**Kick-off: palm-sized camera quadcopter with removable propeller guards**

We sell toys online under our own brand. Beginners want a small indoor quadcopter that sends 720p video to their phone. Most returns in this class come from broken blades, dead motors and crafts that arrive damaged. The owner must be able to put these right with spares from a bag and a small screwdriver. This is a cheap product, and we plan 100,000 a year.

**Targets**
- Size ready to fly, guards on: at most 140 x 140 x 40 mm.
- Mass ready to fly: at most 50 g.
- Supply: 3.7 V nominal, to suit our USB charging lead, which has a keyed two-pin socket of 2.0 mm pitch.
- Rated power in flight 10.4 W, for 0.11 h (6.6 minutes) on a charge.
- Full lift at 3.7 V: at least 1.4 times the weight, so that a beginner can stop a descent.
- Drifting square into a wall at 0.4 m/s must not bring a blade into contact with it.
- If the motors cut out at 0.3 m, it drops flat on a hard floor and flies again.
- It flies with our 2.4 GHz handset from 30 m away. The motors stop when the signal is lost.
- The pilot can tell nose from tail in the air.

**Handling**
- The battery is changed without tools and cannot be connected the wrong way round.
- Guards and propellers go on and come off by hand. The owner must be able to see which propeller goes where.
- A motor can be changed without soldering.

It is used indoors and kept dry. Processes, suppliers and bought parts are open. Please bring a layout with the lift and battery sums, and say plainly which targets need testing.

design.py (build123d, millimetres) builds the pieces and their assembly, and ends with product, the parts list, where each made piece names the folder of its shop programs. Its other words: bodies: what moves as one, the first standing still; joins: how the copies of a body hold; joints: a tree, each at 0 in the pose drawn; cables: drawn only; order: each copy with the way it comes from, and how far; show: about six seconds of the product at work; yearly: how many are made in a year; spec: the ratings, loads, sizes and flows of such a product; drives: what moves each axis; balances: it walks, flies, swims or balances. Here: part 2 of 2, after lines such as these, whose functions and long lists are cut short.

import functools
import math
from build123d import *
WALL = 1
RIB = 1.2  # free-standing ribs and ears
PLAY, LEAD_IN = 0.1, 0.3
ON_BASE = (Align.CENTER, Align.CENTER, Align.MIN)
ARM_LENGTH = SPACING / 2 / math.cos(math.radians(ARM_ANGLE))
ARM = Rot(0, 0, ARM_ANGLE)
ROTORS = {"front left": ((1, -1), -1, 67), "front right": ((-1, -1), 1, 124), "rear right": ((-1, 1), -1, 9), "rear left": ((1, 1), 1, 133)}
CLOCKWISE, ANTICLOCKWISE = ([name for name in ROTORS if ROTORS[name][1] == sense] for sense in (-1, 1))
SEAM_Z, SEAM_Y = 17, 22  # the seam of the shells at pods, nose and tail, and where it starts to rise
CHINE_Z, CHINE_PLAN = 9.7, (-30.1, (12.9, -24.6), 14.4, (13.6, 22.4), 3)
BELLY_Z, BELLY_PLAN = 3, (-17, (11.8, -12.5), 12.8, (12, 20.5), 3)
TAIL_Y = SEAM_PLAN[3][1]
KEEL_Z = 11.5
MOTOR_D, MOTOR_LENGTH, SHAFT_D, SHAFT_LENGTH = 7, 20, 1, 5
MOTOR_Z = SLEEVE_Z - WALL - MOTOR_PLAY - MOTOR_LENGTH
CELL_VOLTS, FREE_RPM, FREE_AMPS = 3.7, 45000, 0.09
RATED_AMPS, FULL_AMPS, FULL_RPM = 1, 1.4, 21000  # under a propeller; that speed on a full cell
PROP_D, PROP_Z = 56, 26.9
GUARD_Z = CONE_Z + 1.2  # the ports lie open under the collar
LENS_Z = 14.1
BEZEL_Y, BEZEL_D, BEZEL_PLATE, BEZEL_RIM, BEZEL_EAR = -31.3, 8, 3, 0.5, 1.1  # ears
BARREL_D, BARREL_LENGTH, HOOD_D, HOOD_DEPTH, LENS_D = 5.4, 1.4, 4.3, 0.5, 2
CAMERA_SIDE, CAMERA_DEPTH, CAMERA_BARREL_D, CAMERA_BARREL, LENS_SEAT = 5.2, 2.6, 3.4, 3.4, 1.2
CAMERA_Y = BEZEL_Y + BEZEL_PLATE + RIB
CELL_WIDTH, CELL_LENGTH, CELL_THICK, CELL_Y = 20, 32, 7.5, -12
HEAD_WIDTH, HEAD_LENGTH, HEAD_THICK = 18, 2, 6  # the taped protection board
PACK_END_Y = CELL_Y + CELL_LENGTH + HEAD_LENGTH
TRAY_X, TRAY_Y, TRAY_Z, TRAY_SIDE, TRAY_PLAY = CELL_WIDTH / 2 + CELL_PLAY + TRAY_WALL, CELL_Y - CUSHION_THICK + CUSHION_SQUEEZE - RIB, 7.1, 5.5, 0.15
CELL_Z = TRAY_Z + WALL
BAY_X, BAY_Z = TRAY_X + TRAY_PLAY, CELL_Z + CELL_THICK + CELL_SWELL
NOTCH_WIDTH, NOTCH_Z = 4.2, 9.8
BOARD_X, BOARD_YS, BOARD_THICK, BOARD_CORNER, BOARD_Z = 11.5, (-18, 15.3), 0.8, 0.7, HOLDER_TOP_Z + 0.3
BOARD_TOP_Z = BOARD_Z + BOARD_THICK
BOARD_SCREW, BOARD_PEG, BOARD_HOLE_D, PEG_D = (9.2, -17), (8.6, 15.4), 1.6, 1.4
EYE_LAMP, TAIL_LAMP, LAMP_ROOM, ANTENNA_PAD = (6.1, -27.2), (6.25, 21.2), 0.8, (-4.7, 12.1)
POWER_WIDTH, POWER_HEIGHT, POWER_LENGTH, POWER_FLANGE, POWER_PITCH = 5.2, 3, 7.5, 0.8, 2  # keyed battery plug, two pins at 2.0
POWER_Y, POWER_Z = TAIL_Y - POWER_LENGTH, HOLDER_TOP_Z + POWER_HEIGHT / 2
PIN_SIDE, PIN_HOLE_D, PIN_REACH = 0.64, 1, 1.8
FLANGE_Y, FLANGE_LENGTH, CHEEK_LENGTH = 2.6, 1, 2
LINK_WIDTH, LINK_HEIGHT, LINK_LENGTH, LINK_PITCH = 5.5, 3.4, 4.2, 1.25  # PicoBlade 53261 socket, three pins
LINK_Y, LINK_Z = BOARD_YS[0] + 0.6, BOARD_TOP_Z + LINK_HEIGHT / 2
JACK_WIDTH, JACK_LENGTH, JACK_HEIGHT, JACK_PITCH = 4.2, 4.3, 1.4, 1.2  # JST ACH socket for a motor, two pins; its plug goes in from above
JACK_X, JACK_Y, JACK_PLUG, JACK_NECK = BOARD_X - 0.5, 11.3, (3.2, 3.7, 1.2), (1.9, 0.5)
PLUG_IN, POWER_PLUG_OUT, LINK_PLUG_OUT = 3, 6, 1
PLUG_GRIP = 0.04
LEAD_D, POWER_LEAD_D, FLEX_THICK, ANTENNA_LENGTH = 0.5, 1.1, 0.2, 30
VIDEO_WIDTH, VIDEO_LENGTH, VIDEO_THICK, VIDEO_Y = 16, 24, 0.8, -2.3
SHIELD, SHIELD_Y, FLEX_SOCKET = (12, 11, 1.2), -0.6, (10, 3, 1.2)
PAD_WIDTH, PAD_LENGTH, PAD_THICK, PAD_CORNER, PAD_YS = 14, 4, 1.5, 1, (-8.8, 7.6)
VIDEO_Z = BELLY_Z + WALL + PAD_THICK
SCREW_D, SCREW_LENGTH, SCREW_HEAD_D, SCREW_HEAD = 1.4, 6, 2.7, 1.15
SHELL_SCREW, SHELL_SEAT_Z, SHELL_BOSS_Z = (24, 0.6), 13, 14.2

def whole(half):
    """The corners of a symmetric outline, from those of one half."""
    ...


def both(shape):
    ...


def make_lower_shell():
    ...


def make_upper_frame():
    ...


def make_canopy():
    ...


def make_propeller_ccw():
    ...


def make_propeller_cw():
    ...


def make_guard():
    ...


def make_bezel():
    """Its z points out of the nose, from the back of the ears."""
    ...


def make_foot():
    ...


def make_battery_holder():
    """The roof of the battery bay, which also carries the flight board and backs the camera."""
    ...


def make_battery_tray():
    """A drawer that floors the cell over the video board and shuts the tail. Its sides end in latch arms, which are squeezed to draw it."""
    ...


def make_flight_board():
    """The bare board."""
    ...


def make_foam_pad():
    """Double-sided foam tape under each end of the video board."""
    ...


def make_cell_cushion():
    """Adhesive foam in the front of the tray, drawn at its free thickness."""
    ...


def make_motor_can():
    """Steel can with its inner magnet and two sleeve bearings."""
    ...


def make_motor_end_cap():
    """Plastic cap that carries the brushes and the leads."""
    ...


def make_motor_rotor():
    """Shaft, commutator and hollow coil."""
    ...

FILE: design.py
@functools.cache
def make_battery():
    """Pouch cell with its protection board, from its front face."""
    with BuildPart() as cell:
        Box(CELL_WIDTH, CELL_LENGTH, CELL_THICK, align=(Align.CENTER, Align.MIN, Align.MIN))
        fillet(cell.edges().filter_by(Axis.Y), 0.6)
        chamfer(cell.faces().sort_by(Axis.Y)[0].edges(), 0.4)
        with BuildSketch(Plane.XZ.offset(-CELL_LENGTH)):
            with Locations((0, CELL_THICK / 2)):
                RectangleRounded(HEAD_WIDTH, HEAD_THICK, 0.6)
        extrude(amount=-HEAD_LENGTH)
    return cell.part


def keyed_outline(width, height):
    """A plug's section, with two corners cut so that it fits one way only."""
    with BuildSketch(Plane.XZ) as outline:
        Rectangle(width, height)
        chamfer(outline.vertices().group_by(Axis.Y)[-1], 0.5)
    return outline.sketch


@functools.cache
def make_power_socket():
    """From its back, where two angled pins go down through the board, with the mouth toward +y."""
    half, tip = PIN_SIDE / 2, BOARD_Z - PLAY - POWER_Z
    with BuildPart() as socket:
        Box(POWER_WIDTH, POWER_LENGTH, POWER_HEIGHT, align=(Align.CENTER, Align.MIN, Align.CENTER))
        with Locations((0, FLANGE_Y)):
            Box(POWER_WIDTH + 2 * POWER_FLANGE, FLANGE_LENGTH, POWER_HEIGHT, align=(Align.CENTER, Align.MIN, Align.CENTER))
        with BuildSketch(Plane.YZ.offset(POWER_PITCH / 2)):
            Polygon((0, half), (-PIN_REACH - half, half), (-PIN_REACH - half, tip), (half - PIN_REACH, tip), (half - PIN_REACH, -half), (0, -half), align=None)
        add(both(extrude(amount=half, both=True, mode=Mode.PRIVATE)))
        extrude(Pos(0, POWER_LENGTH) * keyed_outline(POWER_WIDTH - 1, POWER_HEIGHT - 1), amount=PLUG_IN, dir=(0, -1, 0), mode=Mode.SUBTRACT)
    return socket.part


@functools.cache
def make_battery_plug():
    """From its shoulder, with the nose toward -y."""
    with BuildPart() as plug:
        Box(POWER_WIDTH, POWER_PLUG_OUT, POWER_HEIGHT, align=(Align.CENTER, Align.MIN, Align.CENTER))
        fillet(plug.edges().filter_by(Axis.Y), 0.5)
        extrude(keyed_outline(POWER_WIDTH - 1 + PLUG_GRIP, POWER_HEIGHT - 1 + PLUG_GRIP), amount=PLUG_IN, dir=(0, -1, 0))
    return plug.part


@functools.cache
def make_video_socket():
    """From its mouth, which faces -y."""
    with BuildPart() as socket:
        Box(LINK_WIDTH, LINK_LENGTH, LINK_HEIGHT, align=(Align.CENTER, Align.MIN, Align.CENTER))
        extrude(keyed_outline(LINK_WIDTH - 1, LINK_HEIGHT - 1), amount=PLUG_IN, dir=(0, 1, 0), mode=Mode.SUBTRACT)
    return socket.part


@functools.cache
def make_video_plug():
    """From its shoulder, with the nose toward +y."""
    with BuildPart() as plug:
        Box(LINK_WIDTH, LINK_PLUG_OUT, LINK_HEIGHT - 0.2, align=(Align.CENTER, Align.MAX, Align.CENTER))
        extrude(keyed_outline(LINK_WIDTH - 1 + PLUG_GRIP, LINK_HEIGHT - 1 + PLUG_GRIP), amount=PLUG_IN, dir=(0, 1, 0))
    return plug.part


def jack_outline(grip=0):
    """A motor plug from above: it fits one way only, and its shoulders take the pull of the leads."""
    (width, length, _), (neck_width, neck) = JACK_PLUG, JACK_NECK
    with BuildSketch(Plane.XY.offset(JACK_HEIGHT)) as outline:
        with Locations((-(length + neck) / 2, 0)):
            Rectangle(length - neck + grip, width + grip)
        Rectangle(length, neck_width, align=(Align.MAX, Align.CENTER))
    return outline.sketch


@functools.cache
def make_motor_socket():
    """From the side where the leads leave, which faces +x."""
    with BuildPart() as socket:
        Box(JACK_LENGTH, JACK_WIDTH, JACK_HEIGHT, align=(Align.MAX, Align.CENTER, Align.MIN))
        extrude(jack_outline(), amount=-JACK_PLUG[2], mode=Mode.SUBTRACT)
    return socket.part


@functools.cache
def make_motor_plug():
    """Crimped on a motor's leads by its maker."""
    with BuildPart() as plug:
        extrude(jack_outline(PLUG_GRIP), amount=-JACK_PLUG[2])
    return plug.part


@functools.cache
def make_video_board():
    """Wi-Fi module with its shield and flex socket underneath, and a bare back."""
    hanging = (Align.CENTER, Align.CENTER, Align.MAX)
    with BuildPart() as board:
        Box(VIDEO_WIDTH, VIDEO_LENGTH, VIDEO_THICK, align=ON_BASE)
        with Locations((0, SHIELD_Y - VIDEO_Y)):
            Box(*SHIELD, align=hanging)
        with Locations((0, (FLEX_SOCKET[1] - VIDEO_LENGTH) / 2)):
            Box(*FLEX_SOCKET, align=hanging)
    return board.part


@functools.cache
def make_camera_module():
    """Sensor housing with the seat for its lens, looking along z."""
    with BuildPart() as camera:
        Box(CAMERA_SIDE, CAMERA_SIDE, CAMERA_DEPTH, align=(Align.CENTER, Align.CENTER, Align.MAX))
        Hole(CAMERA_BARREL_D / 2 + 0.02, LENS_SEAT)
    return camera.part


@functools.cache
def make_camera_lens():
    with BuildPart() as lens:
        with Locations((0, 0, -LENS_SEAT)):
            Cylinder(CAMERA_BARREL_D / 2, LENS_SEAT + CAMERA_BARREL - 2 * PLAY, align=ON_BASE)
        Cylinder(LENS_D / 2, RIB + BEZEL_PLATE + BARREL_LENGTH - 0.25, align=ON_BASE)
        fillet(lens.edges().sort_by(Axis.Z)[-1], 0.5)
    return lens.part


@functools.cache
def make_screw():
    with BuildPart() as screw:
        with BuildSketch(Plane.XZ) as profile:
            Polygon((0, -SCREW_LENGTH), (0.15, -SCREW_LENGTH), (SCREW_D / 2, 1.1 - SCREW_LENGTH), (SCREW_D / 2, 0), (SCREW_HEAD_D / 2, 0), (SCREW_HEAD_D / 2, SCREW_HEAD), (0, SCREW_HEAD), align=None)
            fillet(profile.vertices().group_by(Axis.Y)[-1].sort_by(Axis.X)[-1], 0.5)
        revolve(axis=Axis.Z)
        with BuildSketch(Plane.XY.offset(SCREW_HEAD)):
            Rectangle(1.5, 0.35)
            Rectangle(0.35, 1.5)
        extrude(amount=-0.6, mode=Mode.SUBTRACT)
    return screw.part


def on_arm(name, along, across, z):
    """A point given on one arm's own axes."""
    sx, sy = ROTORS[name][0]
    point = (ARM * Pos(along, across, z)).position
    return [sx * point.X, sy * point.Y, z]


def at_rotor(name, z, angle=None):
    """A place on a rotor's axis, facing outward unless an angle is given."""
    sx, sy = ROTORS[name][0]
    return Location(on_arm(name, ARM_LENGTH, 0, z), (0, 0, math.degrees(math.atan2(sy, sx)) if angle is None else angle))


def at_propeller(name):
    return at_rotor(name, PROP_Z, ROTORS[name][2])


def at_jack(name):
    """A motor's socket, at the board's edge next to its arm."""
    sx, sy = ROTORS[name][0]
    return Location((sx * JACK_X, sy * JACK_Y, BOARD_TOP_Z), (0, 0, 90 - 90 * sx))


if __name__ == "__main__":
    nose = Location((0, CAMERA_Y, LENS_Z), (90, 0, 0))
    assembly = Compound(children=[
        Location() * make_lower_shell(),  # Lower shell-1
        Location() * make_upper_frame(),  # Upper frame-1
        Location() * make_canopy(),  # Canopy-1
        Location() * make_battery_holder(),  # Battery holder-1
        nose * make_bezel(),  # Camera bezel-1
        nose * make_camera_module(),  # Camera module-1
        nose * make_camera_lens(),  # Camera lens-1
        *[at_rotor(name, GUARD_Z) * make_guard() for name in ROTORS],  # Guard
        *[at_rotor(name, 0) * make_foot() for name in ROTORS],  # Foot
        *[at_rotor(name, MOTOR_Z) * make_motor_can() for name in CLOCKWISE],  # Motor can CW
        *[at_rotor(name, MOTOR_Z) * make_motor_end_cap() for name in CLOCKWISE],  # Motor end cap CW
        *[at_rotor(name, MOTOR_Z) * make_motor_rotor() for name in CLOCKWISE],  # Motor rotor CW
        *[at_rotor(name, MOTOR_Z) * make_motor_can() for name in ANTICLOCKWISE],  # Motor can CCW
        *[at_rotor(name, MOTOR_Z) * make_motor_end_cap() for name in ANTICLOCKWISE],  # Motor end cap CCW
        *[at_rotor(name, MOTOR_Z) * make_motor_rotor() for name in ANTICLOCKWISE],  # Motor rotor CCW
        at_propeller("front left") * make_propeller_cw(),  # Front propeller CW-1
        at_propeller("front right") * make_propeller_ccw(),  # Front propeller CCW-1
        at_propeller("rear right") * make_propeller_cw(),  # Rear propeller CW-1
        at_propeller("rear left") * make_propeller_ccw(),  # Rear propeller CCW-1
        Location((0, 0, BOARD_Z)) * make_flight_board(),  # Flight board-1
        *[at_jack(name) * make_motor_socket() for name in ROTORS],  # Motor socket
        *[at_jack(name) * make_motor_plug() for name in ROTORS],  # Motor plug
        Location((0, LINK_Y, LINK_Z)) * make_video_socket(),  # Video socket-1
        Location((0, LINK_Y, LINK_Z)) * make_video_plug(),  # Video plug-1
        *[Location((0, y, BELLY_Z + WALL)) * make_foam_pad() for y in PAD_YS],  # Foam pad
        Location((0, VIDEO_Y, VIDEO_Z)) * make_video_board(),  # Video board-1
        Location() * make_battery_tray(),  # Battery tray-1
        Location((0, TRAY_Y + RIB, CELL_Z + CELL_THICK / 2), (-90, 0, 0)) * make_cell_cushion(),  # Cell cushion-1
        Location((0, CELL_Y, CELL_Z)) * make_battery(),  # Battery-1
        Location((0, POWER_Y, POWER_Z)) * make_power_socket(),  # Power socket-1
        Location((0, TAIL_Y, POWER_Z)) * make_battery_plug(),  # Battery plug-1
        *[Location(on_arm(name, *SHELL_SCREW, SHELL_SEAT_Z), (180, 0, 0)) * make_screw() for name in ROTORS],  # Screw
        *[Location((x, y, BOARD_TOP_Z)) * make_screw() for x, y in whole([BOARD_SCREW])],  # Screw
    ])


UP, DOWN, AFT, FORE = [0, 0, 1], [0, 0, -1], [0, 1, 0], [0, -1, 0]
PROPELLERS = dict(zip(ROTORS, ("Front propeller CW-1", "Front propeller CCW-1", "Rear propeller CW-1", "Rear propeller CCW-1")))
NUMBERED = list(enumerate(ROTORS, 1))
MOTORS = {hand: f"coreless brushed motor 720, {sense}, {CELL_VOLTS} V {FREE_RPM} rpm {FULL_AMPS} A" for hand, sense in
          (("CW", "clockwise, red and blue leads"), ("CCW", "anticlockwise, white and black leads"))}
MOTOR_COPIES = {name: f"{hand}-{k}" for hand, names in (("CW", CLOCKWISE), ("CCW", ANTICLOCKWISE)) for k, name in enumerate(names, 1)}
CANS, CAPS, SHAFTS = ({name: f"Motor {part} {copy}" for name, copy in MOTOR_COPIES.items()} for part in ("can", "end cap", "rotor"))
CAMERA = "camera module 720p with lens and flex cable"
LEAD_COLOURS = {-1: ("red", "blue"), 1: ("white", "black")}


def motor_torque(amps):
    """N m at the shaft."""
    return round(CELL_VOLTS / (FREE_RPM * math.pi / 30) * (amps - FREE_AMPS), 5)


def cable(d, colour, points):
    return {"d": d, "finish": f"{colour} plastic", "through": [["frame", *point] for point in points]}


def motor_lead(name, pole):
    """From the end cap, under the can, up the pod's groove and along the arm, with a sag for slack, to its plug."""
    (sx, sy), spin, _ = ROTORS[name]
    side = (1 - 2 * pole) * -sx * sy  # 1 for the lead that lies toward the nose or tail
    across, rise_r, turn_r = 0.3 * side, MOTOR_D / 2 + LEAD_D / 2 + 0.05, 3.2 * LEAD_D
    way = functools.partial(on_arm, name)
    rise, lane = ARM_LENGTH - rise_r, across - 1.9
    plug = [sx * JACK_X, sy * (JACK_Y + side * JACK_PITCH / 2), BOARD_TOP_Z + JACK_HEIGHT - JACK_PLUG[2] / 2]
    return cable(LEAD_D, LEAD_COLOURS[spin][pole], [
        (on_arm(name, rise + 2 * turn_r, across, MOTOR_Z), DOWN), (on_arm(name, rise + turn_r, across, MOTOR_Z - turn_r), way(-1, 0, 0)), (on_arm(name, rise, across, MOTOR_Z), UP),
        (on_arm(name, rise, across, KEEL_Z + 1.5), UP), (on_arm(name, rise - 3.5, across - 0.4, SEAM_Z - 0.7), way(-1, -0.1, 0)),
        (on_arm(name, SHELL_SCREW[0] + 1, lane, SHELL_BOSS_Z + 1.2), way(-1, -0.08, 0)), (on_arm(name, SHELL_SCREW[0] - 3.5, lane - 0.2, SEAM_Z), way(-1, 0.15, 0.9)), (plug, [-sx, 0, 0])])


def battery_lead(side):
    """A loop 30 long from the pack, out through the tray's notch, to its plug, which can be drawn 10 straight back."""
    x, plug_y, low, loop_r = side * POWER_PITCH / 2, TAIL_Y + POWER_PLUG_OUT, NOTCH_Z + 1, 3.6 * POWER_LEAD_D
    far = plug_y + 2.15 * loop_r
    return cable(POWER_LEAD_D, "red" if side > 0 else "black", [([x, PACK_END_Y, low], AFT), ([x, far - loop_r, low - 2.5], AFT), ([x, far, low - 2.5 + loop_r], UP),
                                                                ([x, far - 2.5, POWER_Z - 2], [0, -1, 0.75]), ([x, plug_y, POWER_Z], FORE)])


def video_lead(pin, colour):
    """From the video board up between the prongs to its plug."""
    x, start, plug, top = pin * LINK_PITCH, VIDEO_Y - VIDEO_LENGTH / 2, LINK_Y - LINK_PLUG_OUT, VIDEO_Z + VIDEO_THICK
    return cable(LEAD_D, colour, [([x, start, top], FORE), ([x, start - 4, CHINE_Z], [0, -0.3, 1]), ([x, plug - 2.6, LINK_Z - 2.6], UP), ([x, plug, LINK_Z], AFT)])


def camera_flex():
    back, socket_z = CAMERA_Y + CAMERA_DEPTH, VIDEO_Z - FLEX_SOCKET[2] / 2
    return cable(FLEX_THICK, "orange", [([0, back, LENS_Z - 1.5], AFT), ([0, back + 1.5, CHINE_Z], DOWN), ([0, back + 4, CHINE_Z - 2.7], [0, 1, -0.5]), ([0, VIDEO_Y - VIDEO_LENGTH / 2, socket_z], AFT)])


def antenna():
    """The receiver's quarter wave, which lies forward under the canopy's band."""
    (x, y), top = ANTENNA_PAD, BOARD_TOP_Z
    return cable(LEAD_D, "white", [([x, y, top], UP), ([x, y - 5, top + 5], FORE), ([x, y + 3 - ANTENNA_LENGTH, top + 5], FORE)])


def video_antenna():
    """The video board's quarter wave, which crosses the nose 9 ahead of the cell."""
    x, start, y = VIDEO_WIDTH / 2 - 1, VIDEO_Y - VIDEO_LENGTH / 2, CELL_Y - 9
    return cable(LEAD_D, "grey", [([-x, start, VIDEO_Z + VIDEO_THICK], FORE), ([-x, y + 2.5, CHINE_Z - 1.2], [0, -1, 0.5]), ([2.5 - x, y, CHINE_Z], [1, 0, 0]), ([x - 2.5, y, CHINE_Z], [1, 0, 0]),
                                  ([x, y - 0.5, CHINE_Z + 2.5], [0, -0.4, 1]), ([x, y - 4.5, BAY_Z - 0.5], [0, -1, 0.5])])


def spin(turns, yaw=0):
    """All four rotors, each in its own sense; yaw speeds up one diagonal and slows the other."""
    return {f"{name} rotor": 360 * (sense * turns + yaw) for name, (_, sense, _) in ROTORS.items()}


product = {
    "name": "Camera quadcopter with propeller guards",
    "yearly": 100000,
    "pieces": {
        "Lower shell": {"folder": "lower_shell", "material": "ABS", "finish": "#29292b plastic"},
        "Upper frame": {"folder": "upper_frame", "material": "ABS", "finish": "#9c1a26 paint"},
        "Canopy": {"folder": "canopy", "material": "ABS", "finish": "#9c1a26 paint"},
        "Battery holder": {"folder": "battery_holder", "material": "ABS", "finish": "#29292b plastic"},
        "Battery tray": {"folder": "battery_tray", "material": "ABS", "finish": "#29292b plastic"},
        "Camera bezel": {"folder": "bezel", "material": "ABS", "finish": "#1c1c1e plastic"},
        "Guard": {"folder": "guard", "material": "PA6", "finish": "#2e2e30 plastic"},
        "Foot": {"folder": "foot", "material": "silicone", "finish": "black rubber"},
        "Front propeller CW": {"folder": "propeller_cw", "material": "PP", "finish": "#cc2c28 plastic"},
        "Front propeller CCW": {"folder": "propeller_ccw", "material": "PP", "finish": "#cc2c28 plastic"},
        "Rear propeller CW": {"folder": "propeller_cw", "material": "PP", "finish": "#29292b plastic"},
        "Rear propeller CCW": {"folder": "propeller_ccw", "material": "PP", "finish": "#29292b plastic"},
        "Foam pad": {"folder": "foam_pad", "material": "foam", "finish": "grey foam"},
        "Cell cushion": {"folder": "cell_cushion", "material": "foam", "finish": "grey foam"},
        "Flight board": {"folder": "flight_board", "material": "FR4", "finish": "green plastic"},
        **{f"Motor can {hand}": {"bought": motor, "material": "steel", "finish": "nickel", "grams": 2.5} for hand, motor in MOTORS.items()},
        **{f"Motor end cap {hand}": {"bought": motor, "material": "PA6", "finish": "black plastic", "grams": 0.1} for hand, motor in MOTORS.items()},
        **{f"Motor rotor {hand}": {"bought": motor, "material": "copper", "finish": "copper", "grams": 0.6} for hand, motor in MOTORS.items()},
        "Motor socket": {"bought": "JST ACH socket BM02B-ACHSS, 2 pins, 2 A", "material": "PA6", "finish": "white plastic", "grams": 0.03},
        "Motor plug": {"bought": "JST ACH plug ACHR-02V-S, 2 pins, 2 A", "material": "PA6", "finish": "white plastic", "grams": 0.02},
        "Battery": {"bought": "LiPo pouch cell 752032, 3.7 V 380 mAh 25C, 34 long with protection board (8 A cut-off) and thermistor", "finish": "aluminium", "grams": 9.5},
        "Battery plug": {"bought": "keyed battery plug, 2 pins at 2.0, 9 A", "material": "PA6", "finish": "white plastic", "grams": 0.2},
        "Power socket": {"bought": "keyed battery socket with flange, 2 angled pins at 2.0, 9 A", "material": "PA6", "finish": "white plastic", "grams": 0.2},
        "Camera module": {"bought": CAMERA, "material": "PC", "finish": "black plastic", "grams": 0.25},
        "Camera lens": {"bought": CAMERA, "material": "PC", "finish": "#b03c5c plastic", "grams": 0.1},
        "Video board": {"bought": "Wi-Fi video module 720p with wire antenna, 3.7 V 0.25 A", "material": "FR4", "finish": "blue plastic", "grams": 2.2},
        "Video socket": {"bought": "PicoBlade socket 53261-0371, 3 pins, 1 A", "material": "PA6", "finish": "white plastic", "grams": 0.1},
        "Video plug": {"bought": "PicoBlade plug 51021-0300, 3 pins, 1 A", "material": "PA6", "finish": "white plastic", "grams": 0.05},
        "Screw": {"bought": f"TAPPING {SCREW_D}x{SCREW_LENGTH}"},
    },
    "bodies": {"frame": [], **{f"{name} propeller": [SHAFTS[name], PROPELLERS[name]] for name in ROTORS}},
    "joins": [
        ["Upper frame-1", "Lower shell-1", "snap"],
        ["Canopy-1", "Upper frame-1", "snap"],
        ["Battery tray-1", "Lower shell-1", "snap"],
        ["Cell cushion-1", "Battery tray-1", "glue"],
        *[[f"Foam pad-{k}", other, "glue"] for k in (1, 2) for other in ("Lower shell-1", "Video board-1")],
        ["Camera lens-1", "Camera module-1", "glue"],  # bought screwed in, focused and locked with glue
        ["Camera module-1", "Camera bezel-1", "glue"],
        ["Video socket-1", "Flight board-1", "solder"],
        ["Power socket-1", "Flight board-1", "solder"],
        *[[f"Motor socket-{k}", "Flight board-1", "solder"] for k, _ in NUMBERED],
        *[[f"Motor plug-{k}", f"Motor socket-{k}", "press"] for k, _ in NUMBERED],  # held by its contacts, and lifted to change a motor
        ["Video plug-1", "Video socket-1", "press"],  # held by its contacts, and pulled by hand
        ["Battery plug-1", "Power socket-1", "press"],  # held by its contacts, and pulled after each flight
        *[[f"Foot-{k}", "Lower shell-1", "snap"] for k, _ in NUMBERED],
        *[[CANS[name], "Lower shell-1", "press"] for name in ROTORS],
        *[[f"Guard-{k}", "Upper frame-1", join] for k, _ in NUMBERED for join in ("press", "snap")],
        *[[PROPELLERS[name], SHAFTS[name], "press"] for name in ROTORS],
    ],
    "joints": [{"name": f"{name} rotor", "type": "hinge", "on": "frame", "moves": f"{name} propeller", "at": on_arm(name, ARM_LENGTH, 0, PROP_Z), "axis": UP} for name in ROTORS],
    # Hover takes about 0.64 mN m and 0.9 A at 15000 rpm; full current lifts about 1.6 times the weight.
    "drives": [{"joint": f"{name} rotor", "by": [CANS[name], SHAFTS[name]], "rated": motor_torque(RATED_AMPS), "peak": motor_torque(FULL_AMPS),
                "speed": FULL_RPM * 6, "brake": False} for name in ROTORS],
    "balances": True,
    # Rails: VBAT, 3.7 V from the cell through its protection board and its plug, which is the power switch, to the socket J1 on the board: 2.8 A in hover, 6.9 A peak.
    #        +3V0, 40 mA from the regulator U4, for the controller U1, the motion sensor U2 and the receiver U3, all on the flight board.
    # Motors: front left (clockwise) on J4 by Q1, front right (anticlockwise) on J5 by Q2, rear right (clockwise) on J6 by Q3, rear left (anticlockwise) on J7 by Q4;
    #         1.4 A each at full throttle (1.65 A on a full cell), on two leads through the arm to a keyed plug.
    # Video board: VBAT, 0.25 A, ground and shutter signal on three leads from J2, and a wire antenna of its own. Camera: fed and read by the video board through the flex.
    # Lamps: white D5 and D6 under the eyes and red D7 and D8 at the tail, from VBAT by Q5; the controller blinks them while it pairs, and from 3.4 V to call for a landing.
    # Receiver: wire antenna on J3. There are no brakes, encoders or stop button; the controller opens Q1 to Q4 at zero throttle, lost signal or 3.0 V.
    "cables": [
        *[motor_lead(name, pole) for name in ROTORS for pole in (0, 1)],
        battery_lead(1), battery_lead(-1),
        video_lead(-1, "red"), video_lead(0, "black"), video_lead(1, "yellow"),
        camera_flex(), antenna(), video_antenna(),
    ],
    "order": [
        {"put": ["Lower shell-1"]},
        {"put": [f"Foot-{k}" for k, _ in NUMBERED], "from": DOWN, "travel": 6},
        {"put": ["Foam pad-1", "Foam pad-2"], "from": UP, "travel": 20},
        {"put": ["Video board-1"], "from": UP, "travel": 20},
        {"group": "camera", "steps": [{"put": ["Camera bezel-1"]}, {"put": ["Camera module-1", "Camera lens-1"], "from": AFT, "travel": 8}]},
        {"put": ["@camera"], "from": UP, "travel": 15},
        *[{"put": [CANS[name], CAPS[name], SHAFTS[name]], "from": UP, "travel": 20} for name in ROTORS],
        {"put": ["Battery holder-1"], "from": UP, "travel": 20},
        {"group": "board", "steps": [{"put": ["Flight board-1"]}, {"put": ["Power socket-1", "Video socket-1", *[f"Motor socket-{k}" for k, _ in NUMBERED]], "from": UP, "travel": 5}]},
        {"put": ["@board"], "from": UP, "travel": 15},
        {"put": ["Screw-5", "Screw-6"], "from": UP, "travel": 15},
        {"put": [f"Motor plug-{k}" for k, _ in NUMBERED], "from": UP, "travel": 5},
        {"put": ["Video plug-1"], "path": [[0, -4, 0], [0, 0, 15]]},
        {"put": ["Upper frame-1"], "from": UP, "travel": 20},
        {"put": [f"Screw-{k}" for k, _ in NUMBERED], "from": DOWN, "travel": 20},
        {"put": ["Canopy-1"], "from": UP, "travel": 15},
        {"put": [f"Guard-{k}" for k, _ in NUMBERED], "from": UP, "travel": 15},
        {"put": list(PROPELLERS.values()), "from": UP, "travel": 12},
        {"group": "pack", "steps": [{"put": ["Battery tray-1"]}, {"put": ["Cell cushion-1"], "path": [[0, 5, 0], [0, 0, 10]]}, {"put": ["Battery-1"], "from": UP, "travel": 10}]},
        {"put": ["@pack"], "from": AFT, "travel": 42},
        {"put": ["Battery plug-1"], "from": AFT, "travel": 10},
    ],
    "show": [
        {"light": True, "seconds": 0.5},
        {"move": spin(2), "seconds": 1.2},
        {"move": spin(7), "seconds": 1.5, "steady": True},
        {"move": spin(10, 1), "seconds": 1, "steady": True},
        {"move": spin(13), "seconds": 1, "steady": True},
        {"move": spin(14), "seconds": 0.8},
    ],
    "spec": {"grams": 44, "size": [124, 124, 34], "volts": CELL_VOLTS, "watts": 10.4, "run_hours": 0.11},
}
